We run a purchasing framework for state dockyards and port authorities, whose crews still blast hulls and storage tanks from staging. We need a wheeled magnetic crawler that climbs the steel and does the blasting with two nozzles.

1. About 100 machines a year, in the middle price range. Secure grip comes before a low price.
2. It works on vertical steel at any heading: plate of 12 mm or more, weld seams up to 5 mm high, curves down to 2.5 m radius inside and outside, steel at up to 50 °C.
3. It carries 60 kg of hanging hoses and umbilical, and 5 kg at the nozzles. With both nozzles blasting, it holds twice the total weight on plain plate and does not slip on a seam.
4. It travels at 15 m/min or more, also when climbing loaded.
5. It takes our M30 x 2 nozzles (9.5 mm throat, 90 N thrust each) and our blast hose, 25 mm bore and 42 mm outside, at 8 bar.
6. Both nozzles cover a lane at least 1.4 m wide in one sweep. Stand-off can be set on site from 250 to 400 mm, and each nozzle can be aimed by hand.
7. Our safety rope's absorber peaks at 6 kN. One attachment must bear all of it.
8. Supply from the ground is 48 V DC, 1,700 W continuous and twice that for 2 s. Protection is IP65. If the power or either of two stop circuits fails, it stops and holds.
9. It passes an opening 1.0 m wide, weighs at most 90 kg without hoses, and comes apart into lifts of 35 kg or less.
10. Bearings, seals and screws are standard sizes, so that we can tender for spares.
11. The maker is a machining shop with simple forming and moulding. It has no casting dies or press tools, and few fitters.

# The design

**What the wall asks**

I take 80 kg for the robot and 65 kg for the load: 145 × 9.81 = 1,420 N down the wall. Two jets add 2 × 90 = 180 N away from it. The hoses hang from an eye only 135 mm above the steel, because their 600 N levers the wheels off in proportion to that height.

**Holding on without touching**

1. *Magnets under the wheels' own frames.* Magnetic steel wheels would give up rubber's friction. One wide magnet under the centre would see the steel fall or rise by 320² / (2 × 2,500) = 20 mm between the two wheel pods, so its gap could not stay small. I put one magnet in each pod, between two rubber tyres, where a 2.5 m curve rises only 96.5² / (2 × 2,500) = 1.9 mm.

2. *A three-block row.* Two 52 mm pole blocks and a 32 mm middle one, 136 mm wide and 36 mm thick, send their flux down, so a 2 mm steel back is enough. The grade is N50H, for hot steel. The loaded gap is 10 mm, of which the can's floor takes 1.3. I estimate 3.4 kN of pull per pod on 10 mm plate, still to be tested.

3. *A rocker-shaped sole.* It is flat under the middle block and rises 6° to both ends. On a 2.5 m outside curve the steel rises 28 × 368 / (2 × 2,500) = 2.1 mm at the flat's rear edge. That leaves 8.7 − 2.1 = 6.6 mm, enough for a 5 mm seam.

4. *A smaller tail magnet* between two trailing casters keeps the rear on the wall. Four fixed corner wheels would scrub sideways in every turn against the magnets' pull.

**Four tyres always loaded**

5. *Each pod tilts ±15° on a pin in its own middle plane.* A 2.5 m curve asks asin(320 / 2,500) = 7.4°. A rigid pod would lift one tyre 193 × tan 7.4° = 25 mm. With the pin in the middle, both tyres share the magnet's pull equally. The pin is 25 mm stainless steel in bronze bushes. Facets on the stub meet the fork at the ends of travel.

6. *The axle* is 30 mm 42CrMo4. If one tyre takes a pod's whole pull and half the robot's weight, 3.8 kN together, it bends with 3.8 × 42 = 160 N m at the bearing: 60 MPa.

**Climbing torque**

7. Each pod needs 1,420 × 0.11 / 2 = 78 N m, and about 89 with rolling losses. A 400 W servo gives 1.27 × 100 × 0.91 = 115 N m through a 100:1 helical-hypoid gearbox rated at 130. A worm at 0.62 efficiency would give 79 N m, too little. Since the hypoid gears can run backwards, the servo has a brake: 1.5 × 100 = 150 N m at the axle. At 29 rpm, 220 mm tyres travel 20 m/min.

**A wide lane from a narrow machine**

8. *A swinging boom.* A cross slide with 1.4 m of travel would not pass the opening. A boom parks straight ahead and swings ±50°. The nearer nozzle's clamp stands 1,008 mm from the axis: 2 × 1,008 × sin 50° = 1,540 mm of lane.

9. *Two elbows set the stand-off.* Opened equally, they keep the front tube level and lower the nozzle tips from 448 to 195 mm. Toothed rings lock them in 5° steps, with one M10 bolt each. Hand levers set each nozzle's roll and tilt.

10. *Swing drive.* The same servo drives 10:1 planetary and 30:1 worm stages: 1.27 × 10 × 0.94 × 30 × 0.62 = 222 N m, limited to the gearbox's 190 rated and 320 peak. I estimate 150 N m for the stretched boom, level on a wall. Rolling both nozzles 17° adds 90 × sin 17° × (1.35 + 1.26) = 69 N m on one stroke and removes it on the other, a root mean square of 165. With every setting at its worst I estimate 313. That stresses the 45 × 3 mm tube to 80 MPa. A crossed-roller ring carries the boom's tilting moment into the gearbox's case, so the gearbox's own bearings don't see it.

**One rope eye takes the fall**

11. Each pod has a swivel eye rated at 0.75 t. Its bracket is keyed into the side plate and screwed through it into the pivot fork. At the frame's socket, 213 mm inboard of the eye, 6 kN bends the hollow 45 mm stub with 1,280 N m: 158 MPa, or about 166 with the twist from the eye's height, below 6061-T6's yield of about 275. The eye's post sees 6 × 62 = 372 N m at its shoulder, so its stud needs at least 372 / 0.0145 = 26 kN of preload. A plain round post would leave that to the fitter's grip, so it has two flats, 24 mm across, for a torque wrench. 120 N m gives about 120 / (0.2 × 0.016) = 37.5 kN, enough even with 40% more friction.

**Power, stopping and cables**

12. A 70 A socket feeds a slow 50 A fuse, two 100 A contactors in series and a 25 A fuse for each drive. Either stop channel removes the torque and sets all three brakes. Driving down loaded releases 1,420 × 0.33 = 470 W, of which I expect about 260 W to reach the supply. A 300 W resistor takes it outside the sealed box.

13. Pod cables are gripped beside their plugs, then loop behind the stubs with slack for the tilt. No cable crosses the swing axis. The hoses ride on the boom and are held in a cradle at its tail.

**Making 100 a year**

- Frame and side plates: 6061, laser-cut, then bored, drilled and tapped in jigs.
- Knuckles, forks, clamps and platform: milled from 6061 block. The elbow knuckles are turned and milled from 7075, for the load on their small stop dogs.
- Axles, hubs and swing shaft: turned 42CrMo4. The axle's bearing seats are ground in one pass.
- Magnet cans: milled in one piece, so that they have no seam, and anodised.
- Tyres: moulded onto the wheels.
- Covers: vacuum-formed ASA with 3° of draft. One cheap tool for each of the two shapes gives the whole rounded shell, where sheet metal would need many bends and joints.
- Swing motor's box: sawn tube with welded flanges.
- Bought: servos, gearboxes, bearings, magnets, casters, toothed rings, enclosure and switchgear. All three servos are alike.

**Assembly and service**

1. Build each pod round its gearbox: axle, servo, side plates, bearings, pivot, cover, wheels.
2. Set the magnets in a screw jig, pot them, and bolt each unit under its pod.
3. Build the deck with its knuckles, beams and casters; add the wired control box and the swing drive.
4. Push in the pods' stubs and fit one cross bolt and a four-screw cap to each. Add the tail magnet and the control cover, then the boom and hoses.
5. To lift a pod off, unplug two cables, free their grip, and undo that bolt and cap.

**Check against the brief**

- Volume and price: the processes suit 100 a year; not costed. Quotes and fitting hours must show a middle price before release.
- Plate, seams and curves: clearance met, 6.6 mm under the pods round a shell and a little over 6 mm at a slant, against a 5 mm seam. Mounting a 6 mm seam asks about 190 N m of each drive's 230 peak. Pull to be tested.
- Holding: missed on a seam, where dust can make the tyres slip; to be tested on plate. At a friction of 0.7 I estimate 2.6 times the weight on plate, and 2.3 on steel at 60 °C. With all four tyres on a 6 mm seam it is 1.3, and 1.1 hot. This is the weakest point, and dust could use it up: hot, the tyres slip below a friction of 0.7 / 1.1 = 0.64. The pods need wider magnet blocks, sized from the friction measured on dusty steel, at a cost in weight and in torque over seams. The tyres must make room for them, narrower or further apart, and the tilted pods must still pass the 1.0 m opening.
- Speed: met, 20 m/min, with 115 N m against 89.
- Nozzles and hose: met, by M30 x 2 threads and 42 mm hose seats. The hose is rated at 12 bar against your 8; the joints are to be pressure-tested.
- Lane: met, 1,540 mm. The swing's peak has only 2% in hand (313 of 320 N m), on an estimate. At those settings the jets' 313 − 150 = 163 N m also give a root mean square of √(150² + 163²) = 222, over the 190 rated. The clamps need stops at 17° of roll, where it is 165, and the torque must then be measured.
- Stand-off: met on flat plate, 195 to 448 mm; missed on tight curves, where the steel falls or rises ahead of the wheels, and by at least 770² / (2 × 2,500) = 119 mm at the lane's ends. Inside such a shell, 250 mm in the middle leaves at most 131 there. Driving along it with the sweep held to 1.4 m, 370 to 400 mm in the middle keeps both nozzles within your range, since 370 − 119 = 251; outside, 250 to 280 does. Is that choice enough on such curves? These settings, and those for driving round the shell, are still to be tested. The elbows need a hexagon key. Aiming by lever: met.
- Rope: to be proof-pulled at 6 kN on each eye.
- Supply: not shown yet. 35 A × 48 V = 1,680 W is 1% under your limit, and 68 A for 2 s is 4% under, both on estimated currents. In 50 m of 10 mm² cores, 35 A also loses 35 × 0.175 = 6 V, and the peak 12 V. The drives' current limits must be set from measurements on the full cable.
- IP65: to be tested on the drilled and assembled machine.
- Stop and hold: to be tested, one channel at a time, and with the supply cut.
- Width: met, 879 mm, and 965 with both pods fully tilted.
- Mass: to be weighed. My sum of the pieces is 80 kg, which the specification states. The lifts are about 28 kg for the frame, 21 for a pod and 11 for the boom.
- Standard spares: met for bearings, shaft seals and screws; the swing ring is a catalogue size. The control box's O-rings are 2 mm cord made to length.
- Maker's limits: met for tooling, since no made piece needs a casting die or press tool; the fitters' hours are not costed.

The magnets have no release. The crawler drives on and off the steel over a plywood ramp, which saves a heavy lifting mechanism but makes the ramp part of every job. Off the steel, a bare magnet can crush a hand against any iron. Each therefore gets a plywood cover for carrying and storage, packed with the ramp as loose kit, since it comes off before the crawler drives. A pull test has to set its thickness, and the ramp must leave room to take it off.

The wider pod magnets with their tyres, and the roll stops, are not yet in the model that follows. They must be in it, and the covers tested, before we release the crawler for building; the stand-off on tight curves waits for your answer and for the test of its settings.

design.py (build123d, millimetres) builds the pieces and their assembly, and ends with product, the parts list, where each made piece names the folder of its shop programs. Its other words: bodies: what moves as one, the first standing still; joins: how the copies of a body hold; joints: a tree, each at 0 in the pose drawn; stops: copies that meet at the end of a range; couples: gears, screws, belts and cables; rolls: how it runs on the floor; cables: drawn only; order: each copy with the way it comes from, and how far; show: about six seconds of the product at work; along: threaded on before the wire is fixed; yearly: how many are made in a year; spec: the ratings, loads, sizes and flows of such a product; drives: what moves each axis; tools: tool points with their payload. Part 1 of 4:

FILE: design.py
"""Magnetic wall-climbing crawler with two twin-wheel pods and a swing boom for two blast nozzles.

The nozzles point to -x, the axles lie along y, and the steel is the floor.
"""
import itertools
import math
from collections import namedtuple

from build123d import *


# ---------------------------------------------------------------- wheels
wheel_d, wheel_w, wheel_y = 220, 45, 96.5  # wheel_y: from the pod's middle
axle_z = wheel_d / 2
rim_d, rim_lip_d, rim_step_d, rim_step_w, web_t = 196, 186, 172, 22, 10
spokes, spoke_circle, spoke_start, spoke_bore, spoke_d = 5, 112, 31, 46, 56
window_inner_d, window_outer_d, window_r = 100, 160, 3.2
chevrons, chevron_depth, chevron_sweep, chevron_top, chevron_floor = 36, 3.5, 19, 9, 3.5
hub_circle, hub_screws, hub_d, hub_pilot_d = 50, 6, 64, 40
cap_t, cap_bore, cap_recess, cap_sink = 15, 26, 8.5, 4
hub_neck_d, hub_flange_y, hub_end_y = 42, 80, 104
axle_d, axle_end_y, axle_bolt_depth = 30, hub_end_y - 1, 26  # the axle ends inside the hubs, so that its bolts draw them tight
axle_washer_d, axle_washer_t = 35, 5  # DIN 6340; it spans the hub's bore, and its bolt is tightened to 40 N m
key_w, key_h, key_depth, keyway_over = 8, 7, 4, 3.3  # DIN 6885 A
gear_key_l, hub_key_l, hub_key_y = 63, 28, 87.5
bearing_d, bearing_w, bearing_y, bearing_race_d = 55, 13, 48, 41  # 6006-2RS
seal_y, seal_w, shoulder_d = 64, 7, 49
bearing_float, bearing_play = 1, 0.02  # the gearbox's taper rollers locate the axle, and both outer rings slide
housing_pilot_d, housing_square, housing_d, housing_t = 70, 76, 104, 8
housing_boss_d, housing_end_y, housing_circle = 66, 73, 85
slip, easy = 0.04, 0.05  # the play of a pilot or a sliding fit, taken off the shaft, and of a dowel in its second hole
tight, k6, r6 = 0.02, 0.01, 0.04  # the interference in a housing or a dowel's hole, on a bearing's shaft, and of a bush as sold
web_y = wheel_y - web_t / 2
cap_y = wheel_y + web_t / 2

# ---------------------------------------------------------------- pods
pod_y = 320
stub_x, stub_z, stub_d = 195, 184, 45
eye_flange_d, eye_flange_t = 88, 6
eye_key_l, eye_key_play, eye_stud, eye_stud_l, eye_post_tap = 6, 0.4, 16, 16, 24
plate_y, plate_t, plate_inset, plate_foot_z, plate_belly_z = 44, 10, 12, 52, 66
plate_out = plate_y + plate_t
plate_foot_x, plate_ramp_x = 98, 106
plate_windows = [[(-64, 82), (-46, 82), (-46, 146), (-60, 146)], [(-38, 156), (30, 156), (30, 186), (-38, 176)],
                 [(48, 80), (112, 82), (112, 138), (48, 138)], [(46, 156), (110, 156), (110, 201), (46, 190)]]
plate_arch = [(-38, 40), (38, 40), (30, 68), (-30, 68)]
bar_side, bar_spots = 16, [(-74, 60), (222, 77)]
guard_t, guard_r, guard_front_x, guard_top_z = 2, 4, 108, 178
guard_floor_screws, guard_back_screws, gland_y, gland_z = (120, 200), (105, 165), 18, 136
cover_half, cover_wall, cover_chamfer, cover_tail_r, cover_nose_r = 62, 3, 10, 60, 40
cover_slope, cover_lean, cover_front_x, cover_foot_z, cover_tail_z = 10, 4, -94, 48, 172
cover_skirt, cover_leg, cover_screw, nose_screw_z = 62, 28, (125, 189), 58
cover_draft, cover_blend = 3, 7  # the covers are vacuum formed
standoff_d, standoff_shank, standoff_shank_l, side_standoff_l, nose_standoff_l = 9, 7, 8, 5, 8
pod_back_x = stub_x + cover_tail_r - plate_inset
eye_block, eye_y, eye_end_y, eye_post_d, eye_post_l = 40, 89, 110, 30, 36
eye_bore, eye_bore_mouth, eye_bore_drop = 16, 21, 4
eye_post_flats, eye_post_flat_zs = 24, (12, 26)  # for a torque wrench: the post is tightened to 120 N m
tongue_w, tongue_t, tongue_y, tongue_drop, tongue_slot = 30, 10, 98, 84, (9, 30, 72)

# ---------------------------------------------------------------- magnets
# Each unit is a Halbach row: the front block shows north to the steel, the rear one south, and the middle one, magnetised along x, drives their flux down. A thin yoke closes the back.
# The blocks are of grade H, which keeps its magnetisation in such a row when the sun has heated the steel.
# The sole is a rocker, flat under the middle block, so it keeps its clearance when the frame pitches on a shell. Shims set the gaps. It is driven on and off the steel over a plywood ramp.
# The steel is 10 mm thick at least, and the tyres (80 Shore A) give 2 mm. Each pod then pulls 3.4 kN across 10 mm, and 2.1 kN on a 6 mm seam; the tail 1.1 kN across 14.5 mm, and 0.6 kN on the seam.
# Nose up on a wall and blasting, 80 kg of robot and 65 kg of payload leave the tyres 5.2 kN, and 2.7 kN with all four on the seam: at a friction of 0.7, 2.6 and 1.3 times the weight.
# Dragging the casters over the seam takes 2.5 kN of the 3.7 kN of grip. Nose down, the tail needs 0.35 kN.
# The pods' cans clear 8.7 mm on flat plate and the tail's 13 mm; all clear over 6 mm, along or round the shell, down to R1500 outside and R2000 inside.
Magnets = namedtuple("Magnets", "x pole_l middle_l w t screw_y")
pod_magnets = Magnets(x=12, pole_l=52, middle_l=32, w=136, t=36, screw_y=plate_y + plate_t / 2)
tail_magnets = Magnets(x=382, pole_l=34, middle_l=28, w=110, t=30, screw_y=20)
magnet_r, magnet_chamfer, sole_slope, yoke_t, yoke_sink, shim_t = 4, 1, 6, 2, 0.5, 1.5
can_wall, can_floor, can_room, can_ear, can_ear_t, can_ear_reach = 3, 1.3, 0.2, 16, 10, 6
can_z = plate_foot_z - shim_t
tail_gap, magnet_post_d, magnet_stud_l = 15, 18, 11.5
tail_can_z = tail_gap + tail_magnets.t + yoke_t + yoke_sink

# ---------------------------------------------------------------- bought drives
worm_centres, worm_d, worm_journal_d = 50, 26, 20
crown_d, crown_t, pinion_d, pinion_l, pinion_collar = 88, 12, 22, 20, (30, 36, 44)
Gearbox = namedtuple("Gearbox", "half below above thick bore flange_at offset pilot circle tap")
pod_box = Gearbox(half=60, below=57, above=75, thick=plate_y, bore=axle_d, flange_at=100, offset=10, pilot=housing_pilot_d, circle=housing_circle, tap=8)
swing_box = Gearbox(half=56, below=47, above=81, thick=38, bore=25, flange_at=76, offset=worm_centres, pilot=60, circle=75, tap=6)
Servo = namedtuple("Servo", "square length pilot circle screw shaft shaft_l key flange_t")
servo = Servo(square=60, length=124, pilot=50, circle=70, screw=5, shaft=14, shaft_l=30, key=5, flange_t=8)  # one motor for all three drives
planet_l = 62
pod_ratio, planet_ratio, swing_ratio = 100, 10, 30

# ---------------------------------------------------------------- pod pivots
# Each pod tilts about a pin in its own middle plane, so both its tyres keep the same load and all its magnet's pull reaches the frame.
pivot_d, pivot_play, pivot_tilt = 25, 0.06, 15
bush_d, bush_l, bush_flange_d, bush_flange_t = 30, 16, 38, 2  # sold with the bore over size, so that it is H8 once pressed in
hinge_w, hinge_l, hinge_play, stub_tail, stub_bore, stub_bore_from = 42, 26, 0.2, 34, 25, 34
fork_slot = hinge_w / 2 + hinge_play + bush_flange_t  # half the room between the cheeks
fork_half, fork_h, fork_web, fork_r, fork_screw_z, fork_dowel_d, fork_dowel_l = fork_slot + bush_l, 64, 16, 8.5, 11, 6, 20
pin_head_d, pin_head_t, pin_bore, pin_end_play, pin_tip, pin_flat_l, pin_flat_depth = 32, 3, 12, 0.5, 3, 12, 1  # head and circlip keep the pin in; the set screw on its flat turns it with the stub
circlip_d, circlip_t, circlip_groove_d, circlip_groove_w = 30, 1.2, 23.9, 1.3  # DIN 471 25 x 1.2
stop_reach, stub_window_h = 22, 78  # at full tilt a facet of the stub's tail lies flat on the fork: 290 N m press its 550 mm2 with 20 MPa

# ---------------------------------------------------------------- centre frame
deck_z, deck_t, deck_front_x, deck_back_x, deck_half, hood_front_x = 126, 12, -37, 300, 91, -44
waist_xs, waist_half = (22, 140), 78
deck_windows, deck_window_half = ((6, 106), (118, 222)), 66
deck_top = deck_z + deck_t
knuckle_w, knuckle_in, knuckle_seat, knuckle_end, knuckle_head_w, knuckle_head_z = 76, 122, 162, 196, 60, 28
knuckle_screw_x, knuckle_screws, knuckle_cap_r, knuckle_ear, split = 30, (171, 187), 30, 12, 1
knuckle_foot_t, knuckle_bolt_ys, knuckle_front_bolt = 16, (134, 184), (-22, 179)
stub_bolt_y, stub_bolt_hole = 142, 10.2
cross_beam_x, cross_beam_side = 254, 30  # carries the pods' moments across the deck
# Driving down a wall at full speed with the payload sends 260 W back into the bus. The braking resistor takes it outside the sealed box, under the cross beam
resistor_x, resistor_l, resistor_w, resistor_h, resistor_lug, resistor_lug_t, resistor_outlet = 258, 185, 60, 30, 15, 2, 14
tail_front_x, tail_back_x, tail_half, tail_t = 240, 510, 66, 12
tail_top = deck_top + tail_t
tail_screw_x, tail_screw_y = 286, 42
nose_bar_x, nose_bar_t, nose_bar_h, nose_bar_l, nose_screw_x, nose_screw_y = hood_front_x + cover_wall + nose_standoff_l, 20, 25, 140, -23, 30
beam_w, beam_half, beam_t, beam_drop, beam_screws = 54, 152, 20, 15, (16, 44)
caster_x, caster_y, caster_d, caster_w, caster_trail = 368, 134, 80, 36, 28
beam_z = deck_top - beam_drop - beam_t
post_w, post_t, post_y, post_top_z, post_foot_z, post_screws = 19, 20, 77, 255, 101, (127, 142)
rear_bar_h, rear_screw_ys = 30, (-51, -24, 24, 51)
rail_d, rail_wall, rail_x, rail_z, rail_half, rail_r, rail_drop = 18, 2, 524, 225, 147, 36, 12
inlet_x, inlet_y, inlet_screws = 470, -62, (-13, 3)
supply_x, supply_side, supply_h, supply_drop, supply_shell_d, supply_flange_t, supply_screws = 480, 56, 74, 46, 44, 6, (21, 34)  # M40 power connector
supply_lead_d, supply_core_d, supply_gland_size = 16, 6, (25, 29, 17)  # three 10 mm2 cores in their sheath; the gland's thread, flats and bore
hose_eye_at = (tail_back_x + post_t, 0, tail_top - rear_bar_h / 2)  # the site's hoses and umbilical hang here by their cable socks, with a slack loop to cradle and sockets

# ---------------------------------------------------------------- control box
hood_back_x, hood_top_z, hood_foot_z, hood_half = 243, 236, 92, 110
hood_chamfer, hood_nose_r, hood_leg_x, hood_skirt, hood_skirt_r = 12, 48, 4, (197, 206), 32
hood_screw_y, hood_screw_z = 54, 109
box_front_x, box_l, box_w, box_h, box_wall, box_floor, box_r, box_inner_r = -8, 236, 180, 84, 5, 8, 6, 22
lid_t, lid_rim, box_foot_rim, lid_boss_d = 4, 6, 7.5, 10
box_rib_w, box_rib_t, box_rib_top = 12, 7, 204  # ribs inside the wall keep the holes for the panels and cable grips blind
cord_d, groove_w, groove_depth, groove_land = 2, 2.7, 1.5, 2.5  # the O-rings are squeezed by a quarter at the screws; the lid's is soft, so that it doesn't lift the lid between them
box_x, box_back_x = box_front_x + box_l / 2, box_front_x + box_l
box_top, floor_z = deck_top + box_h, deck_top + box_floor
lid_top = box_top + lid_t
panel_x, panel_z, panel_l, panel_h, panel_t, panel_rim = 98, 175, 160, 54, 6, 5
panel_window = (134, 40, 11)  # length, height, corner radius
vent_plug, aux_sockets, power_socket, encoder_socket = (38, 184), [(55, 169), (85, 169)], (120, 166), (154, 186)
Plug = namedtuple("Plug", "thread d axis reach outlet")
power_plug, encoder_plug = Plug(16, 22, 13, 22, 16), Plug(12, 16, 10, 18, 12.5)
grip_x, grip_l, grip_depth, grip_zs, grip_screw_z = 203, 14, 19, (158, 194), 177.5  # holds the pod's cables, so that they don't flex at their plugs
grip_y, pod_cable_ds = (box_w + grip_depth) / 2, (9.5, 6)
box_glands = [(-22, 206), (22, 206), (30, 180), (54, 186)]  # umbilical's signals, home sensor, swing motor, swing encoder
supply_gland, floor_gland, earth_stud = (-62, 184), (208, -53), (110, -72)  # the gland in the floor is the braking resistor's
board_l, board_w, board_t, board_at, board_rise, board_rim = 100, 88, 1.6, (52, -30), 25, 4  # it stands over the converter and the inclinometer
board_plugs = {"supply": (31, -36), "umbilical": (-44, -8), "inclinometer": (44, 2), "home": (44, -13), "resistor": (44, 26), "contactor 1": (-35, 5), "contactor 2": (-35, -11),
               **{f"drive {k + 1}": (24 * (k - 1), 22) for k in range(3)}, **{f"accessory {k + 1}": (15 * k - 32, -37) for k in range(4)}}  # one plug for each cable
Unit = namedtuple("Unit", "l w h spots studs angle", defaults=((), 0))  # the switchgear on the floor of the box; studs: its M5 terminals, along it
drive_unit = Unit(72, 24, 46, [(171, -32), (171, -5), (171, 22)])
contactor_unit = Unit(40, 40, 50, [(31, 54), (91, 54)], (-9, 9))
fuse_unit = Unit(58, 28, 26, [(160, -62)], (-15, 15))  # a MIDI link, 41 long, lies between its studs
terminal_unit = Unit(76, 38, 32, [(168, 57)], (-30,))  # three blade fuses, 19 long, side by side
minus_unit = Unit(66, 20, 14, [(113, -10)], (-24, -8, 8, 24), 90)
converter_fuse_unit = Unit(30, 14, 24, [(30, 24)])
tilt_unit = Unit(40, 28, 14, [(62, -14)])
converter_unit = Unit(62, 30, 14, [(52, -50)])
precharge_unit = Unit(28, 14, 14, [(78, 24)])
units = [drive_unit, contactor_unit, fuse_unit, terminal_unit, minus_unit, converter_fuse_unit, tilt_unit, converter_unit, precharge_unit]
unit_foot, unit_foot_t, stud_d, stud_h = 7, 3, 9, 8

# ---------------------------------------------------------------- swing drive
swing_x, swing_range = 418, 50
platform_x, platform_l, platform_w, platform_h, platform_t, platform_wall = 400, 188, 128, 34, 8, 8
platform_rim, platform_inner_r, platform_slot = 9, 18, (140, 14, 16)
platform_side_holes = (-45, 0, 45)
platform_top = tail_top + platform_h
swing_z = platform_top + swing_box.thick
worm_x = swing_x - worm_centres
slew_bore, slew_race_d, slew_d, slew_t, slew_inner_circle, slew_outer_circle, slew_screws = 35, 66, 95, 15, 45, 83, 8  # RU66
slew_seat_d, slew_seat_t, slew_seat_rim, slew_seat_sink = 103, 10, 4, 0.6  # centres the ring on the gearbox's spigot
slew_z = swing_z + swing_box.thick + slew_seat_t
flange_d, flange_t, flange_pad_d, flange_pilot_d, flange_pilot_l = 87, 11, 56, 28, 3
flange_z = slew_z + slew_t
arm_z, arm_t, arm_hub_d, arm_l, arm_w, arm_flats, arm_play = 153, 15, 42, 52, 16, 17, 0.3
pad_l, pad_h, pad_t, pad_r, overrun, swing_key_l = 24, 12, 5, 38, 5, 63  # the arm meets a pad so far past the controller's limit
stop_plate_back, stop_plate_room, stop_plate_ear, stop_plate_screws = 34, 3, 6, ((0, 22), 42)
sensor_l, sensor_gap, sensor_z = 66, 2, 163
mbox_x, mbox_w, mbox_h, mbox_l, mbox_wall = 7, 120, 70, 144, 3  # mbox_x: its middle from the motor's axis
mbox_flange_h, mbox_flange_t, mbox_plate_t, mbox_cap_t, mbox_screws = 94, 10, 8, 4, (-45, -15, 15, 45)
mbox_gland_x, mbox_glands = 50, (72, 102)
mbox_y = swing_box.flange_at + planet_l + mbox_plate_t
tower_l, tower_w, tower_top, tower_bolt, tower_foot_screw = 88, 80, 46, (37, 32), (12, 32)
tower_notch, tower_cap_seat, tower_nut_seat, tower_foot_t = (14, 13.3), 30, 12, 6  # each notch's wall holds its nut against turning
tower_window_w, tower_window_depth, tower_window_r, tower_cap_window, tower_base_window, tower_head_window = 12, 7, 2.5, (12, 26), (-15, -4.5), 6
tower_recess, tower_pocket = (64, 50, 8, 14), (28, 28, 18, 5.5)  # length, width, depth, corner radius
collar_d, collar_l = 64, 14
tower_dowel_x, tower_dowel_l, tower_dowel_foot = 32, 18, 8

# ---------------------------------------------------------------- boom
tube_d, tube_wall = 45, 3
tube_bore = tube_d - 2 * tube_wall
boom_z, elbow_x, front_z, boom_tip_x, boom_tail_x = 325, -210, 578, -792, 632
tower_drop = boom_z - flange_z - flange_t
elbow_d, elbow_neck, elbow_collar, elbow_plug_l, elbow_flat = 48, 28, 34, 46, 20
elbow_bolts, elbow_pocket, elbow_shut, elbow_open = (51, 69), (17, 32, 8), 5, 90
plug_play, cross_hole_d = 0.5, 6.4
elbow_bore, elbow_bore_l = 20, 44
Teeth = namedtuple("Teeth", "bore d t pin_r pin_d pin_l")  # face-toothed rings, which mesh in pairs; t reaches the middle of the teeth
elbow_ring = Teeth(28, 46, 3, 17.5, 6, 6)  # at 190 N m the teeth part with 6.1 kN, against the bolt's 20 kN
tilt_ring = Teeth(16, 28, 2, 11.5, 3, 4)  # at 12 N m they part with 0.6 kN, against the lever's 1.5 kN or more
# The elbows' stops are two dogs on each knuckle, inside the rings. The stretched boom with its hose, 66 N m, stresses them to 190 MPa, and they yield at 500
dog_ds, dog_h, dog_angle = (11.2, 26.8), 2 * elbow_ring.t - 0.5, (180 - elbow_open - elbow_shut) / 2
plug_head_t, plug_l, plug_grip = 2, 11, 0.5
clamp_xs, clamp_l, clamp_d, clamp_slit = (-682, -590, -537), 32, 56, 3
tube_play = 0.2
clamp_lug_w, clamp_lug_z, clamp_screw_z, clamp_head_w, clamp_head_z, clamp_pivot_z = 25, 50, 39, 40, 55, 40
saddle_pilot_d, saddle_pilot_l, saddle_h, saddle_gap, saddle_ear_t = 16, 7, 22, 11, 10
saddle_bolt_x, saddle_neck_w, saddle_arch_r = 30, 32, 27
nozzle_y, nozzle_tilts, lever_angles, lever_washer_t = 55, (0, 12), ((22, 20), (18, 3)), 2
lance_d, lance_bore, lance_low, lance_high, lance_thread, lance_pitch, lance_thread_l = 36, 22, -65, 119, 30, 2, 17
nozzle_d, nozzle_l, nozzle_throat, holder_d, holder_l, sleeve_d, sleeve_l, nozzle_washer_t = 35, 105, 9.5, 50, 92, 41, 56, 3
hose_d, hose_bore, hose_y, hose_z, hose_ends = 42, 25, 23, 401, (788, 768)
hose_clamp_x, hose_clamp_l, hose_clamp_r, hose_ear_y, hose_ear_t, hose_ear_gap, hose_bolt_y = 615, 30, 31, 58, 12, 6, 47
cradle_half, cradle_low, cradle_top, cradle_neck, strap_t, strap_ear_t, wing_screw_y = 65, 40, 70, 26, 5, 8, 56
earth_screw = (15, 37)
hose_grip_x = hose_clamp_x - hose_clamp_l / 2
feed_pipe_d, feed_pipe_l, stem_l, ferrule_l = 20, 186, 45, 40

# ---------------------------------------------------------------- tools of the drawing
X, Y, Z = Vector(1, 0, 0), Vector(0, 1, 0), Vector(0, 0, 1)
CUT = Mode.SUBTRACT
PITCH = {3: 0.5, 4: 0.7, 5: 0.8, 6: 1, 8: 1.25, 10: 1.5, 12: 1.75, 16: 2}
CLEAR = {3: 3.4, 4: 4.5, 5: 5.5, 6: 6.6, 8: 9, 10: 11, 12: 13.5}
Drilling = namedtuple("Drilling", "at out d depth through pitch fit cbore csink")
DRILLINGS = []  # the hole table of the piece that was drawn last


def pm(size):
    return -size, size


def grid(xs, ys, zs):
    return list(itertools.product(*[v if isinstance(v, (list, tuple)) else [v] for v in (xs, ys, zs)]))


def polar(r, degrees):
    return r * math.cos(math.radians(degrees)), r * math.sin(math.radians(degrees))


def bolt_circle(d, count, z=0, start=0):
    return [(*polar(d / 2, start + 360 * k / count), z) for k in range(count)]


def seats(points, out):
    """Places for screws whose heads bear at the points and look along out."""
    return [Location(Plane(point, z_dir=out)) for point in points]


def block(xs, ys, zs, r=0, along=Axis.Z, mode=Mode.ADD):
    """A block between limits; r rounds its edges along an axis."""
    low, high = zip(*map(sorted, (xs, ys, zs)))
    solid = Solid.make_box(*(b - a for a, b in zip(low, high)), Plane(low))
    add(solid.fillet(r, solid.edges().filter_by(along)) if r else solid, mode=mode)


def bosses(points, out, d, length, mode=Mode.ADD):
    with Locations(*seats(points, out)):
        Cylinder(d / 2, length, align=(Align.CENTER, Align.CENTER, Align.MIN), mode=mode)


def holes(points, out, d, depth, through=True, fit=False, cbore=None, csink=None, pitch=None):
    """Holes into a face that looks along out. fit: reamed or bored to H7; cbore: (diameter, depth); csink: diameter, at 90 degrees."""
    bosses(points, -out, d, depth, CUT)
    if cbore:
        bosses(points, -out, *cbore, CUT)
    if csink:
        with Locations(*seats(points, -out)):
            Cone(csink / 2, d / 2, (csink - d) / 2, align=(Align.CENTER, Align.CENTER, Align.MIN), mode=CUT)
    DRILLINGS.extend(Drilling(Vector(point), out, d, depth, through, pitch, fit, cbore, csink) for point in points)


def tapped(points, out, m, depth, through=False, pitch=None):
    """Metric threads; the core hole of a blind one goes three pitches deeper."""
    pitch = pitch or PITCH[m]
    holes(points, out, m, depth, through, pitch=pitch)
    if not through:
        bosses(points, -out, round(m - pitch + 0.01, 1), depth + 3 * pitch, CUT)


def hole_table(make):
    DRILLINGS.clear()
    return make(), list(DRILLINGS)


def outline(points, plane=Plane.XY):
    """A sketch through corners (u, v) or (u, v, radius)."""
    with BuildSketch() as sketch:
        area = sum(a[0] * b[1] - a[1] * b[0] for a, b in zip(points, points[1:] + points[:1]))
        Polygon(*[p[:2] for p in points[:: 1 if area > 0 else -1]], align=None)
        for u, v, r in (p for p in points if len(p) == 3):
            fillet(sketch.vertices().sort_by_distance((u, v, 0))[0], r)
    return plane * sketch.sketch


def mirrored(half):
    """The corners of a whole outline from those of its right half."""
    return half + [(-p[0], *p[1:]) for p in half[::-1] if p[0]]


def chamfered(corners):
    """A turned section (radius, z); a third number chamfers that corner."""
    section = []
    for before, corner, after in zip(corners[-1:] + corners, corners, corners[1:] + corners[:1]):
        if len(corner) == 2:
            section.append(corner)
            continue
        for other in (before, after):
            share = corner[2] / math.dist(corner[:2], other[:2])
            section.append(tuple(a + share * (b - a) for a, b in zip(corner[:2], other[:2])))
    return section


def turn(section, mode=Mode.ADD):
    revolve(outline(chamfered(section), Plane.XZ), Axis.Z, mode=mode)


def ring_section(bore, d, z0, z1):
    return [(bore / 2, z0), (d / 2, z0), (d / 2, z1), (bore / 2, z1)]


def slot(plane, length, width, angle=0):
    with BuildSketch(plane) as sketch:
        SlotOverall(length, width, rotation=angle)
    return sketch.sketch


def hexagon(across, z):
    with BuildSketch(Plane.XY.offset(z)) as sketch:
        RegularPolygon(across / 2, 6, major_radius=False)
    return sketch.sketch


# ================================================================ wheels and axles (z is the axle, from the pod's middle outward)
wheel_half = [(hub_pilot_d / 2, web_t / 2, 0.5), (rim_step_d / 2, web_t / 2), (rim_step_d / 2, rim_step_w / 2, 0.5), (rim_lip_d / 2, rim_step_w / 2), (rim_lip_d / 2, wheel_w / 2, 0.5), (rim_d / 2, wheel_w / 2)]
wheel_section = [(r, -z, *c) for r, z, *c in wheel_half] + wheel_half[::-1]
hub_spots = bolt_circle(hub_circle, hub_screws, start=30)


def make_wheel():
    with BuildPart() as wheel:
        turn(wheel_section)
        with BuildSketch():
            Circle(window_outer_d / 2)
            Circle(window_inner_d / 2, mode=CUT)
            with PolarLocations(spoke_circle / 2, spokes, spoke_start):
                Circle(spoke_d / 2, mode=CUT)
            offset(amount=-window_r, kind=Kind.INTERSECTION)
            offset(amount=window_r)
            with PolarLocations(spoke_circle / 2, spokes, spoke_start):
                Circle(spoke_bore / 2)
        extrude(amount=web_t, both=True, mode=CUT)
        holes([(x, y, web_t / 2) for x, y, _ in hub_spots], Z, CLEAR[6], web_t)
    return wheel.part


def chevron(radius, width):
    half = wheel_w / 2 + 1
    edge = [(-chevron_sweep / 2, -half), (chevron_sweep / 2, 0), (-chevron_sweep / 2, half)]
    return outline([(u + width / 2, v) for u, v in edge] + [(u - width / 2, v) for u, v in edge[::-1]], Plane.YZ.offset(radius))


def make_tyre():
    with BuildPart() as groove:
        loft([chevron(wheel_d / 2 - chevron_depth, chevron_floor), chevron(wheel_d / 2 + 0.2, chevron_top)], ruled=True)
    with BuildPart() as tyre:
        turn([(rim_d / 2, -wheel_w / 2), (wheel_d / 2, -wheel_w / 2, 1), (wheel_d / 2, wheel_w / 2, 1), (rim_d / 2, wheel_w / 2)])
        with PolarLocations(0, chevrons):
            add(groove.part, mode=CUT)
    return tyre.part


hub_section = [(axle_d / 2, bearing_y + bearing_w, 0.5), (hub_neck_d / 2, bearing_y + bearing_w, 1), (hub_neck_d / 2, hub_flange_y), (hub_d / 2, hub_flange_y, 0.5),
               (hub_d / 2, web_y, 0.5), ((hub_pilot_d - slip) / 2, web_y), ((hub_pilot_d - slip) / 2, hub_end_y, 0.5), (axle_d / 2, hub_end_y, 0.5)]


def make_hub():
    with BuildPart() as hub:
        turn(hub_section)
        block(pm(key_w / 2), (0, axle_d / 2 + keyway_over), (0, hub_end_y), mode=CUT)
        tapped([(x, y, web_y) for x, y, _ in hub_spots], Z, 6, web_y - hub_flange_y, through=True)
    return hub.part


cap_section = [(hub_pilot_d / 2, 0, 0.5), (hub_d / 2, 0, 0.5), (hub_d / 2, cap_t, 0.5), (cap_bore / 2, cap_t, 0.5), (cap_bore / 2, cap_recess), (hub_pilot_d / 2, cap_recess)]


def make_hub_cap():
    with BuildPart() as cap:
        turn(cap_section)
        holes([(x, y, cap_t) for x, y, _ in hub_spots], Z, CLEAR[6], cap_t, cbore=(11, cap_sink))
    return cap.part


axle_half = [((axle_d + k6) / 2, bearing_y + bearing_w), ((axle_d - slip) / 2, bearing_y + bearing_w + 1), ((axle_d - slip) / 2, axle_end_y, 1), (0, axle_end_y)]
axle_section = [(r, -z, *c) for r, z, *c in axle_half[::-1]] + axle_half
axle_keys = [(-hub_key_y, hub_key_l), (0, gear_key_l), (hub_key_y, hub_key_l)]


def key_plane(shaft_d, z):
    """The floor of a keyway on the +y side of a shaft along z."""
    return Plane((0, shaft_d / 2 - key_depth, z), x_dir=Z, z_dir=Y)


def make_axle():
    with BuildPart() as axle:
        turn(axle_section)
        for z, length in axle_keys:
            extrude(slot(key_plane(axle_d, z), length, key_w), key_h, mode=CUT)
        for side in (-1, 1):
            tapped([(0, 0, side * axle_end_y)], Z * side, 12, axle_bolt_depth)
    return axle.part


housing_shoulder = bearing_y + bearing_w + bearing_float
housing_section = [((bearing_d + bearing_play) / 2, bearing_y, 0.5), ((housing_pilot_d - slip) / 2, bearing_y, 0.5), ((housing_pilot_d - slip) / 2, plate_out), (housing_d / 2, plate_out, 0.5),
                   (housing_d / 2, plate_out + housing_t, 0.5), (housing_boss_d / 2, plate_out + housing_t), (housing_boss_d / 2, housing_end_y, 0.5), (bearing_d / 2, housing_end_y, 1),
                   (bearing_d / 2, seal_y), (shoulder_d / 2, seal_y), (shoulder_d / 2, housing_shoulder), ((bearing_d + bearing_play) / 2, housing_shoulder)]
housing_spots = bolt_circle(housing_circle, 4, plate_out + housing_t, 45)


def make_bearing_housing():
    with BuildPart() as housing:
        turn(housing_section)
        block(pm(housing_square / 2), pm(housing_square / 2), (0, housing_end_y), mode=Mode.INTERSECT)
        holes(housing_spots, Z, CLEAR[8], housing_t)
    return housing.part


# ================================================================ pod (x and z as on the robot, y from the pod's middle)
def roof_z(x, inset=0):
    """The pod's sloping top, which is tangent to the arc round the stub."""
    return stub_z + (cover_tail_r - inset) / math.cos(math.radians(cover_slope)) + (x - stub_x) * math.tan(math.radians(cover_slope))


def nose_x(z, inset=0):
    return cover_front_x + inset + (z - cover_foot_z) * math.tan(math.radians(cover_lean))


def pod_crown(inset):
    """The nose and tail corners of the pod's side view."""
    x = cover_front_x
    for _ in range(4):
        x = nose_x(roof_z(x, inset), inset)
    back = stub_x + cover_tail_r - inset
    return [(back, roof_z(back, inset), cover_tail_r - inset), (x, roof_z(x, inset), cover_nose_r - inset)]


fork_screw_x = fork_slot + bush_l / 2
fork_spots, fork_dowel_spots = grid(pm(fork_screw_x), pm(fork_screw_z), 0), grid(pm(fork_screw_x), 0, 0)


def at_height(points, z):
    return [(x, y, z) for x, y, _ in points]


def make_side_plate():
    """Lies flat: its y is the robot's z."""
    foot = [(nose_x(plate_foot_z, plate_inset), plate_foot_z, 3), (plate_foot_x, plate_foot_z), (plate_ramp_x, plate_belly_z)]
    with BuildPart() as plate:
        extrude(outline([*foot, (pod_back_x, plate_belly_z, 8), *pod_crown(plate_inset)]), plate_t)
        for window in plate_windows + [plate_arch]:
            extrude(outline([(u, v, 5) for u, v in window]), plate_t, mode=CUT)
        extrude(slot(Plane((stub_x, stub_z, 0)), stub_window_h, 2 * fork_slot, 90), plate_t, mode=CUT)  # the stub swings in this, and the eye bracket's key lies in it
        holes([(0, axle_z, plate_t)], Z, housing_pilot_d, plate_t, fit=True)
        holes([(x, axle_z + y, plate_t) for x, y, _ in housing_spots] + [(stub_x + x, stub_z + y, plate_t) for x, y, _ in fork_spots], Z, CLEAR[8], plate_t)
        holes([(stub_x + x, stub_z, plate_t) for x, _, _ in fork_dowel_spots], Z, fork_dowel_d + easy, plate_t, fit=True)
        holes([(x, z, plate_t) for x, z in bar_spots], Z, CLEAR[6], plate_t)
        holes([(*cover_screw, plate_t)], Z, standoff_shank - tight, plate_t, fit=True)
        tapped(grid([pod_magnets.x + x for x in pm(ear_x(pod_magnets))], plate_foot_z, plate_t / 2), -Y, 6, 15.5)
        tapped(grid(guard_floor_screws, plate_belly_z, plate_t / 2), -Y, 4, 8)
        tapped(grid(pod_back_x, guard_back_screws, plate_t / 2), X, 4, 8)
    return plate.part


def make_cross_bar():
    with BuildPart() as bar:
        block(pm(bar_side / 2), pm(plate_y), pm(bar_side / 2))
        for side in (-1, 1):
            tapped([(0, side * plate_y, 0)], Y * side, 6, 13)
        holes([(-bar_side / 2, 0, nose_screw_z - bar_spots[0][1])], -X, standoff_shank - tight, bar_side, fit=True)
    return bar.part


guard_screw_y = plate_y + plate_t / 2
guard_floor_spots = grid(guard_floor_screws, pm(guard_screw_y), plate_belly_z - guard_t)
guard_back_spots = grid(pod_back_x + guard_t, pm(guard_screw_y), guard_back_screws)
guard_gland_spots = grid(pod_back_x + guard_t, pm(gland_y), gland_z)


def make_motor_guard():
    with BuildPart() as guard:
        extrude(outline([(guard_front_x, plate_belly_z), (pod_back_x, plate_belly_z, guard_r), (pod_back_x, guard_top_z), (pod_back_x + guard_t, guard_top_z),
                         (pod_back_x + guard_t, plate_belly_z - guard_t, guard_r + guard_t), (guard_front_x, plate_belly_z - guard_t)], Plane.XZ), plate_out + 1, both=True)
        holes(guard_floor_spots, -Z, CLEAR[4], guard_t)
        holes(guard_back_spots, X, CLEAR[4], guard_t)
        holes(guard_gland_spots, X, 16.3, guard_t)
    return guard.part


def drafted(rise):
    return rise * math.tan(math.radians(cover_draft))


def shell_body(corners, half, level, bevel, inset):
    """A side view drawn across the robot, half wide at that level and drafted, with its two rims chamfered and blended above its foot."""
    foot, top = min(corner[1] for corner in corners), max(corner[1] for corner in corners)
    with BuildPart() as body:
        extrude(outline(corners, Plane.XZ), 2 * half, both=True)
        extrude(outline(mirrored([(half - inset + drafted(level - z), z) for z in (foot - 1, top + 1)]), Plane.YZ), tail_back_x, both=True, mode=Mode.INTERSECT)
        flanks = body.faces().sort_by(Axis.Y)
        chamfer([edge for flank in (flanks[0], flanks[-1]) for edge in flank.edges() if edge.center().Z > foot + 1], bevel - inset * (2 - math.sqrt(2)))
        fillet([edge for edge in body.edges() if edge.center().Z > foot + 1 and edge.bounding_box().size.Y < bevel and max(edge.bounding_box().size) > 1.5 * bevel], cover_blend - inset)
    return body.part


nose_seat = (bar_spots[0][0] - bar_side / 2, 0, nose_screw_z)
nose_screw = (nose_x(nose_screw_z), 0, nose_screw_z)
cover_side_spots = {side: (cover_screw[0], side * (cover_half + drafted(standoff_d / 2)), cover_screw[1]) for side in (-1, 1)}


def pod_shell(inset=0):
    low = cover_foot_z - 10
    (back, *top), nose = pod_crown(inset)
    corners = [(nose_x(low, inset), low), (back + drafted(stub_z - low), low), (back - drafted(top[0] - stub_z), roof_z(back - drafted(top[0] - stub_z), inset), top[1]), nose]
    return shell_body(corners, cover_half, cover_screw[1] + standoff_d / 2, cover_chamfer, inset)


def cover_holes(spots, out):
    """Countersunk square to the screw, whatever the draft of the wall."""
    holes([Vector(spot) + out / 2 for spot in spots], out, CLEAR[4], cover_wall + 1, csink=10)


def make_pod_cover():
    notch, outer, inner = eye_flange_d / 2 + 2, pod_shell(), pod_shell(cover_wall)
    clear_x, clear_z, leg_x = housing_square / 2 + 4, axle_z + housing_square / 2 + 6, cover_front_x + cover_leg
    scrap = [(leg_x, 0), (leg_x, clear_z, 20), (clear_x, clear_z), (stub_x - notch, roof_z(stub_x - notch, cover_skirt)), (stub_x - notch, stub_z), (stub_x + notch, stub_z),
             (stub_x + notch, cover_tail_z), (stub_x + 2 * notch, cover_tail_z), (stub_x + 2 * notch, 0)]
    with BuildPart() as cover:
        add(outer)
        add(inner, mode=CUT)
        extrude(outline(scrap, Plane.XZ), 2 * cover_half, both=True, mode=CUT)
        bosses([(stub_x, -2 * cover_half, stub_z)], Y, 2 * notch, 4 * cover_half, CUT)
        block(pm(tail_back_x), pm(pod_y), (0, cover_foot_z), mode=CUT)
        for spot, out in ((nose_screw, -X), *[(spot, Y * side) for side, spot in cover_side_spots.items()]):
            cover_holes([spot], out)
    return cover.part


# ---- on the stub's axis (z outward from the pod's middle, y up)
eye_face = plate_out + eye_flange_t
eye_lock_spot = (0, -eye_bore_drop, eye_end_y)


def make_eye_bracket():
    """Carries the rope's eye; its bore and its slotted tongue take accessories. Its flange is keyed in the side plate's window and screwed through the plate into the pivot fork.
    The absorber's 6 kN on one eye twist it with 490 N m: even without key and friction that is 5.3 kN on a screw that shears at 23 kN."""
    half, (slot_w, slot_top, slot_low) = eye_block / 2, tongue_slot
    with BuildPart() as bracket:
        bosses([(0, 0, plate_out)], Z, eye_flange_d, eye_flange_t)
        extrude(slot(Plane.XY.offset(plate_out), stub_window_h - eye_key_play, 2 * fork_slot - eye_key_play, 90), -eye_key_l)
        block(pm(half), pm(half), (eye_face, eye_end_y))
        extrude(outline(mirrored([(tongue_w / 2, -tongue_drop, 10), (tongue_w / 2, -half, 4.5), (half, -half), (half, 0)]), Plane.XY.offset(tongue_y)), tongue_t)
        extrude(slot(Plane((0, -(slot_top + slot_low) / 2, tongue_y)), slot_low - slot_top, slot_w, 90), tongue_t, mode=CUT)
        holes(at_height(fork_spots, eye_face), Z, CLEAR[8], eye_flange_t)
        for end in (-1, 1):
            holes([(end * half, -eye_bore_drop, eye_y)], X * end, eye_bore, half + 3, csink=eye_bore_mouth)
        tapped([eye_lock_spot], Z, 8, eye_end_y - eye_y - 6, through=True)
        tapped([(0, half, eye_y)], Y, eye_stud, half, through=True)
    return bracket.part


def stud_section(m, length, z, way):
    """A threaded stud that leaves a shoulder at z along way, with its relief."""
    root = m / 2 - 0.75 * PITCH[m]
    return [(root, z), (root, z + way * 3), (m / 2, z + way * 3), (m / 2, z + way * length, 1.2), (0, z + way * length)]


eye_post_section = [*stud_section(eye_stud, eye_stud_l, 0, -1)[::-1], (eye_post_d / 2, 0, 0.5), (eye_post_d / 2, eye_post_l, 0.5), (0, eye_post_l)]


def make_eye_post():
    with BuildPart() as post:
        turn(eye_post_section)
        for side in (-1, 1):
            block((side * eye_post_flats / 2, side * eye_post_d), pm(eye_post_d), eye_post_flat_zs, mode=CUT)
        tapped([(0, 0, eye_post_l)], Z, 12, eye_post_tap)
    return post.part


# ---- the magnet units (z = 0 is the can's rim)
magnet_top = -yoke_sink - yoke_t


def row_half(size):
    return size.middle_l / 2 + size.pole_l


def ear_x(size):
    return row_half(size) + can_wall + can_ear_reach


def ear_spots(size, z=0):
    return grid(pm(ear_x(size)), pm(size.screw_y), z)


def sole_rise(size, x):
    return (x - size.middle_l / 2) * math.tan(math.radians(sole_slope))


def rocker(size, margin, low, top):
    """The row of blocks, grown by a margin, with its underside rising from low towards both ends."""
    half = row_half(size) + margin
    with BuildPart() as row:
        block(pm(half), pm(size.w / 2 + margin), (low, top), r=magnet_r + margin)
        extrude(outline(mirrored([(size.middle_l / 2, low), (half + 1, low + sole_rise(size, half + 1)), (half + 1, top)]), Plane.XZ), size.w, both=True, mode=Mode.INTERSECT)
    return row.part


def magnet_yoke(size):
    with BuildPart() as yoke:
        block(pm(row_half(size)), pm(size.w / 2), (0, yoke_t), r=magnet_r)
    return yoke.part


def magnet_can(size):
    """A seamless tub that hangs by four ears. Blocks and yoke are potted in it up to the rim."""
    floor, half = magnet_top - size.t, row_half(size) + can_wall
    tub, pocket = rocker(size, can_wall, floor - can_floor, 0), rocker(size, can_room, floor, 0)
    with BuildPart() as can:
        add(tub)
        with BuildSketch() as rim:
            RectangleRounded(2 * half, size.w + 2 * can_wall, magnet_r + can_wall)
            with Locations(*grid(0, pm(size.screw_y), 0)):
                SlotOverall(2 * ear_x(size) + can_ear, can_ear)
            fillet([v for v in rim.vertices() if abs(abs(v.X) - half) < 0.01 and abs(v.Y) < size.screw_y + can_ear / 2 + 0.01], 4.5)
        extrude(amount=-can_ear_t)
        add(pocket, mode=CUT)
        holes(ear_spots(size, -can_ear_t), -Z, CLEAR[6], can_ear_t)
    return can.part


def make_yoke():
    return magnet_yoke(pod_magnets)


def make_tail_yoke():
    return magnet_yoke(tail_magnets)


def make_magnet_can():
    return magnet_can(pod_magnets)


def make_tail_can():
    return magnet_can(tail_magnets)


def make_shim():
    with BuildPart() as shim:
        block(pm(can_ear / 2), pm(plate_t / 2), (0, shim_t), r=2)
        holes([(0, 0, shim_t)], Z, CLEAR[6], shim_t)
    return shim.part


# ================================================================ pod pivots (x along the pin, y up, z from the pod's middle towards the frame)
stub_l = pod_y - knuckle_in
stub_section = [(0, -stub_tail), ((stub_d - slip) / 2, -stub_tail), ((stub_d - slip) / 2, stub_l, 1), (stub_bore / 2, stub_l), (stub_bore / 2, stub_bore_from), (0, stub_bore_from)]


def facet_y(z):
    return (stop_reach + z * math.sin(math.radians(pivot_tilt))) / math.cos(math.radians(pivot_tilt))


def make_pod_stub():
    with BuildPart() as stub:
        turn(stub_section)
        extrude(outline(mirrored([(facet_y(z), z) for z in (-stub_tail, stub_l)]), Plane.YZ), stub_d, both=True, mode=Mode.INTERSECT)  # the stops
        for side in (-1, 1):
            block((side * hinge_w / 2, side * stub_d), pm(stub_d), (-stub_tail, hinge_l), mode=CUT)
        holes([(hinge_w / 2, 0, 0)], X, pivot_d, hinge_w, fit=True)
        tapped([(0, 0, -stub_tail)], -Z, 8, stub_tail - pivot_d / 2 + 1, through=True)
        holes([(0, stub_d / 2, pod_y - stub_bolt_y)], Y, stub_bolt_hole, stub_d)
    return stub.part


def make_pivot_fork():
    """Joins the side plates. Both bushes' seats are bored in one pass"""
    with BuildPart() as fork:
        block(pm(fork_half), pm(fork_h / 2), pm(plate_y))
        block(pm(fork_slot), pm(stop_reach), pm(plate_y), r=5, mode=CUT)
        block(pm(fork_slot), pm(fork_h), (-fork_web, 2 * plate_y), r=fork_r, along=Axis.Y, mode=CUT)
        holes([(fork_half, 0, 0)], X, bush_d, 2 * fork_half, fit=True)
        for end in (-1, 1):
            tapped(at_height(fork_spots, end * plate_y), Z * end, 8, 16.5)
            holes(at_height(fork_dowel_spots, end * plate_y), Z * end, fork_dowel_d - tight, fork_dowel_l / 2 + 1, through=False, fit=True)
    return fork.part


pin_r, pin_half = (pivot_d - pivot_play) / 2, fork_half + pin_end_play / 2
pin_end = pin_half + circlip_groove_w + pin_tip
pin_section = [(pin_bore / 2, -pin_half - pin_head_t), (pin_head_d / 2, -pin_half - pin_head_t, 0.5), (pin_head_d / 2, -pin_half), (pin_r, -pin_half), (pin_r, pin_half), (circlip_groove_d / 2, pin_half),
               (circlip_groove_d / 2, pin_end - pin_tip), (pin_r, pin_end - pin_tip), (pin_r, pin_end, 1), (pin_bore / 2, pin_end)]
bush_section = chamfered([(pivot_d / 2, -bush_flange_t, 0.5), (bush_flange_d / 2, -bush_flange_t, 0.5), (bush_flange_d / 2, 0), ((bush_d + r6) / 2, 0), ((bush_d + r6) / 2, bush_l, 0.5), (pivot_d / 2, bush_l, 0.5)])


def make_pivot_pin():
    with BuildPart() as pin:
        turn(pin_section)
        block((pin_r - pin_flat_depth, pivot_d), pm(pivot_d), pm(pin_flat_l / 2), mode=CUT)
    return pin.part


# ---- on the deck (x and z from the stub's axis, y as on the robot)
knuckle_spots = grid(pm(knuckle_screw_x), knuckle_screws, split + knuckle_ear)
knuckle_base, knuckle_back = deck_top - stub_z, cross_beam_x + cross_beam_side / 2 - stub_x


def make_knuckle(side):
    """The socket for a pod's stub: an eye with a cross bolt for its end, a saddle for the cap, and a foot over the cross beam."""
    ys = (side * knuckle_in, side * knuckle_end)
    with BuildPart() as knuckle:
        block(pm(knuckle_w / 2), ys, (knuckle_base, 0))
        block((0, knuckle_back), ys, (knuckle_base, knuckle_base + knuckle_foot_t))
        block(pm(knuckle_head_w / 2), (side * knuckle_in, side * knuckle_seat), (0, knuckle_head_z), r=6)
        holes([(0, side * knuckle_in, 0)], Y * -side, stub_d, knuckle_end - knuckle_in, fit=True)
        tapped([(x, side * y, 0) for x, y, _ in knuckle_spots], Z, 6, 14)
        holes([(0, side * stub_bolt_y, knuckle_head_z)], Z, stub_bolt_hole, knuckle_head_z - knuckle_base)
        holes(grid(cross_beam_x - stub_x, [side * y for y in knuckle_bolt_ys], knuckle_base + knuckle_foot_t), Z, CLEAR[10], knuckle_foot_t)
        tapped([(knuckle_front_bolt[0], side * knuckle_front_bolt[1], knuckle_base)], -Z, 10, 21)
    return knuckle.part


def make_left_knuckle():
    return make_knuckle(-1)


def make_right_knuckle():
    return make_knuckle(1)


def half_clamp(bore, arch_r, ear_y, gap, ear_t, plane=Plane.XY, blend=5):
    """The section of a clamp's cap: an arch over the bore, and two ears that stand gap above its axis."""
    with BuildSketch() as sketch:
        Circle(arch_r)
        with Locations((0, gap + ear_t / 2)):
            Rectangle(2 * ear_y, ear_t)
        with Locations((0, gap)):
            Rectangle(2 * ear_y, 2 * arch_r, align=(Align.CENTER, Align.MIN), mode=Mode.INTERSECT)
        fillet([v for v in sketch.vertices() if abs(v.Y - gap - ear_t) < 0.01 and abs(v.X) < ear_y - 0.01], blend)
        Circle(bore / 2, mode=CUT)
    return plane * sketch.sketch


def make_knuckle_cap():
    with BuildPart() as cap:
        extrude(half_clamp(stub_d, knuckle_cap_r, knuckle_w / 2, split, knuckle_ear + 6, Plane((0, knuckle_end, 0), x_dir=X, z_dir=-Y), 6.5), knuckle_end - knuckle_seat - 1)
        holes([(x, y, knuckle_cap_r) for x, y, _ in knuckle_spots], Z, CLEAR[6], knuckle_cap_r - split, cbore=(11, knuckle_cap_r - split - knuckle_ear))
    return cap.part


# ================================================================ centre frame (x and y as on the robot)
knuckle_bolt_spots = [(cross_beam_x, side * y, deck_top + knuckle_foot_t) for side in (-1, 1) for y in knuckle_bolt_ys]
knuckle_front_spots = grid(stub_x + knuckle_front_bolt[0], pm(knuckle_front_bolt[1]), deck_z)
stub_bolt_spots = grid(stub_x, pm(stub_bolt_y), stub_z + knuckle_head_z)
box_foot_spots = grid((box_front_x + box_foot_rim, box_back_x - box_foot_rim), pm(box_w / 2 - box_foot_rim), deck_z)
nose_bar_spots = grid(nose_screw_x, pm(nose_screw_y), deck_top)

cross_beam_spots, tail_spots = (grid(x, pm(tail_screw_y), tail_top) for x in (cross_beam_x, tail_screw_x))
platform_spots = grid((platform_x - platform_l / 2 + platform_rim, platform_x + platform_l / 2 - platform_rim), pm(platform_w / 2 - platform_rim), platform_top)
beam_spots = grid((caster_x - beam_screws[0], caster_x + beam_screws[0]), pm(beam_screws[1]), beam_z)
stop_plate_spots = grid([swing_x + x for x in stop_plate_screws[0]], pm(stop_plate_screws[1]), deck_top)
inlet_spots = grid([inlet_x + x for x in inlet_screws], inlet_y + 10, deck_top - 24)
supply_spots = grid([supply_x + x for x in pm(supply_screws[0])], pm(supply_screws[1]), deck_top - supply_flange_t)
rear_bar_spots = grid(tail_back_x + post_t, rear_screw_ys, deck_top + tail_t / 2)
magnet_post_spots = [(tail_magnets.x + x, y, deck_top) for x, y, _ in ear_spots(tail_magnets)]
resistor_spots = grid(resistor_x, pm((resistor_l + resistor_lug) / 2), deck_z - cross_beam_side)


def make_deck():
    wing_x, wing_back_x = stub_x - knuckle_w / 2, stub_x + knuckle_back
    half = [(deck_front_x, deck_half, 5), (waist_xs[0] - 10, deck_half, 8), (waist_xs[0], waist_half, 8), (waist_xs[1], waist_half, 8), (wing_x, deck_half, 8), (wing_x, knuckle_end, 3),
            (wing_back_x, knuckle_end, 3), (wing_back_x, deck_half, 8), (deck_back_x, tail_half, 5)]
    with BuildPart() as deck:
        extrude(outline(half + [(x, -y, r) for x, y, r in half[::-1]], Plane.XY.offset(deck_z)), deck_t)
        for xs in deck_windows:  # the box's floor sheds heat through these, and its gland passes the rear one
            block(xs, pm(deck_window_half), (deck_z, deck_top), r=12, mode=CUT)
        holes(at_height(box_foot_spots + nose_bar_spots, deck_top), Z, CLEAR[6], deck_t)
        holes(at_height(cross_beam_spots, deck_top), Z, CLEAR[8], deck_t)
        holes(at_height(knuckle_bolt_spots + knuckle_front_spots + stub_bolt_spots, deck_top), Z, CLEAR[10], deck_t)
        tapped(at_height(tail_spots, deck_top), Z, 8, deck_t, through=True)
    return deck.part


def make_cross_beam():
    with BuildPart() as beam:
        block([cross_beam_x + x for x in pm(cross_beam_side / 2)], pm(knuckle_end), (deck_z - cross_beam_side, deck_z))
        tapped(at_height(knuckle_bolt_spots, deck_z), Z, 10, 20)
        tapped(at_height(cross_beam_spots, deck_z), Z, 8, 17)
        tapped(resistor_spots, -Z, 5, 12)
    return beam.part


def make_tail_plate():
    with BuildPart() as plate:
        block((tail_front_x, tail_back_x), pm(tail_half), (deck_top, tail_top), r=4)
        bosses([(swing_x, 0, deck_top)], Z, 40, tail_t, CUT)  # clears the swing shaft's end screw
        holes(cross_beam_spots + tail_spots + at_height(stop_plate_spots, tail_top), Z, CLEAR[8], tail_t)
        tapped(at_height(platform_spots + beam_spots, tail_top), Z, 8, tail_t, through=True)
        tapped(at_height(magnet_post_spots, tail_top), Z, 10, tail_t, through=True)
        tapped(at_height(inlet_spots + supply_spots, tail_top), Z, 5, tail_t, through=True)
        tapped([(tail_back_x, y, z) for _, y, z in rear_bar_spots], X, 6, 13)
    return plate.part


def make_caster_beam():
    half = [(beam_w / 2, beam_screws[1] + 16, 10), (beam_w / 2 - 7, beam_half, 14)]
    with BuildPart() as beam:
        extrude(outline([(caster_x + x, y, r) for x, y, r in mirrored([(x, -y, r) for x, y, r in half[::-1]] + half)], Plane.XY.offset(beam_z)), beam_t)
        holes(beam_spots, -Z, CLEAR[8], beam_t)
        tapped(grid(caster_x, pm(caster_y), beam_z), -Z, 16, beam_t, through=True)
    return beam.part


magnet_post_l = deck_top - tail_can_z - shim_t
magnet_post_section = [(0, 0), (magnet_post_d / 2, 0, 0.5), (magnet_post_d / 2, magnet_post_l, 0.5), *stud_section(10, magnet_stud_l, magnet_post_l, 1)]


def make_magnet_post():
    with BuildPart() as post:
        turn(magnet_post_section)
        tapped([(0, 0, 0)], -Z, 6, 18)
        holes([(magnet_post_d / 2, 0, magnet_post_l / 2)], X, 5.2, magnet_post_d)  # for a tommy bar
    return post.part


def make_nose_bar():
    with BuildPart() as bar:
        block((nose_bar_x, nose_bar_x + nose_bar_t), pm(nose_bar_l / 2), (deck_z - nose_bar_h, deck_z))
        tapped(at_height(nose_bar_spots, deck_z), Z, 6, 15)
        holes(grid(nose_bar_x, pm(hood_screw_y), hood_screw_z), -X, standoff_shank - tight, nose_bar_t, fit=True)
    return bar.part


def make_rear_bar():
    with BuildPart() as bar:
        block((tail_back_x, tail_back_x + post_t), pm(post_y), (tail_top - rear_bar_h, tail_top))
        holes(rear_bar_spots, X, CLEAR[6], post_t)
        tapped([hose_eye_at], X, 10, post_t, through=True)
        for side in (-1, 1):
            tapped(grid(tail_back_x + post_t / 2, side * post_y, post_screws), Y * side, 6, 17)
    return bar.part


def make_rail_post(side):
    """x as on the robot; y from the face that bears on the rear bar."""
    front, seat = tail_back_x - 1, rail_d / 2
    with BuildPart() as post:
        extrude(outline([(0, post_foot_z + post_t - 2), (side * (post_t - 2), post_foot_z), (side * post_t, post_foot_z), (side * post_t, post_top_z, 3), (0, post_top_z, 3)], Plane.YZ.offset(front)), post_w)
        extrude(slot(Plane((rail_x + seat, 0, rail_z), x_dir=X, z_dir=Y), 2 * rail_d, rail_d), post_t, both=True, mode=CUT)
        holes(grid(tail_back_x + post_t / 2, side * post_t, post_screws), Y * side, CLEAR[6], post_t, cbore=(11, 5))
        holes([(front, side * post_t / 2, rail_z)], -X, CLEAR[5], rail_x - seat - front + 1)
    return post.part


def make_left_post():
    return make_rail_post(-1)


def make_right_post():
    return make_rail_post(1)


def make_rear_rail():
    """A handle that also guides the umbilical."""
    with BuildPart() as rail:
        with BuildLine() as path:
            FilletPolyline((0, -rail_half, -rail_r - rail_drop), (0, -rail_half, 0), (0, rail_half, 0), (0, rail_half, -rail_r - rail_drop), radius=rail_r)
        with BuildSketch(Plane((0, -rail_half, -rail_r - rail_drop))):
            Circle(rail_d / 2)
            Circle(rail_d / 2 - rail_wall, mode=CUT)
        sweep(path=path.line)
        holes(grid(rail_d / 2, pm(post_y + post_t / 2), 0), X, CLEAR[5], rail_d)
    return rail.part


# ================================================================ control box (x, y and z as on the robot)
hood_top_spots = grid(box_back_x - lid_boss_d / 2 - 1, pm(hood_screw_y), hood_top_z)
hood_front_spots = grid(hood_front_x - drafted(standoff_d / 2), pm(hood_screw_y), hood_screw_z)
lid_spots = grid((box_front_x + lid_rim, box_back_x - lid_rim), pm(box_w / 2 - lid_rim), lid_top)
panel_corners = list(itertools.product((panel_x - panel_l / 2 + panel_rim, panel_x + panel_l / 2 - panel_rim), (panel_z - panel_h / 2 + panel_rim, panel_z + panel_h / 2 - panel_rim)))
box_gland_spots = [(box_back_x, y, z) for y, z in box_glands]
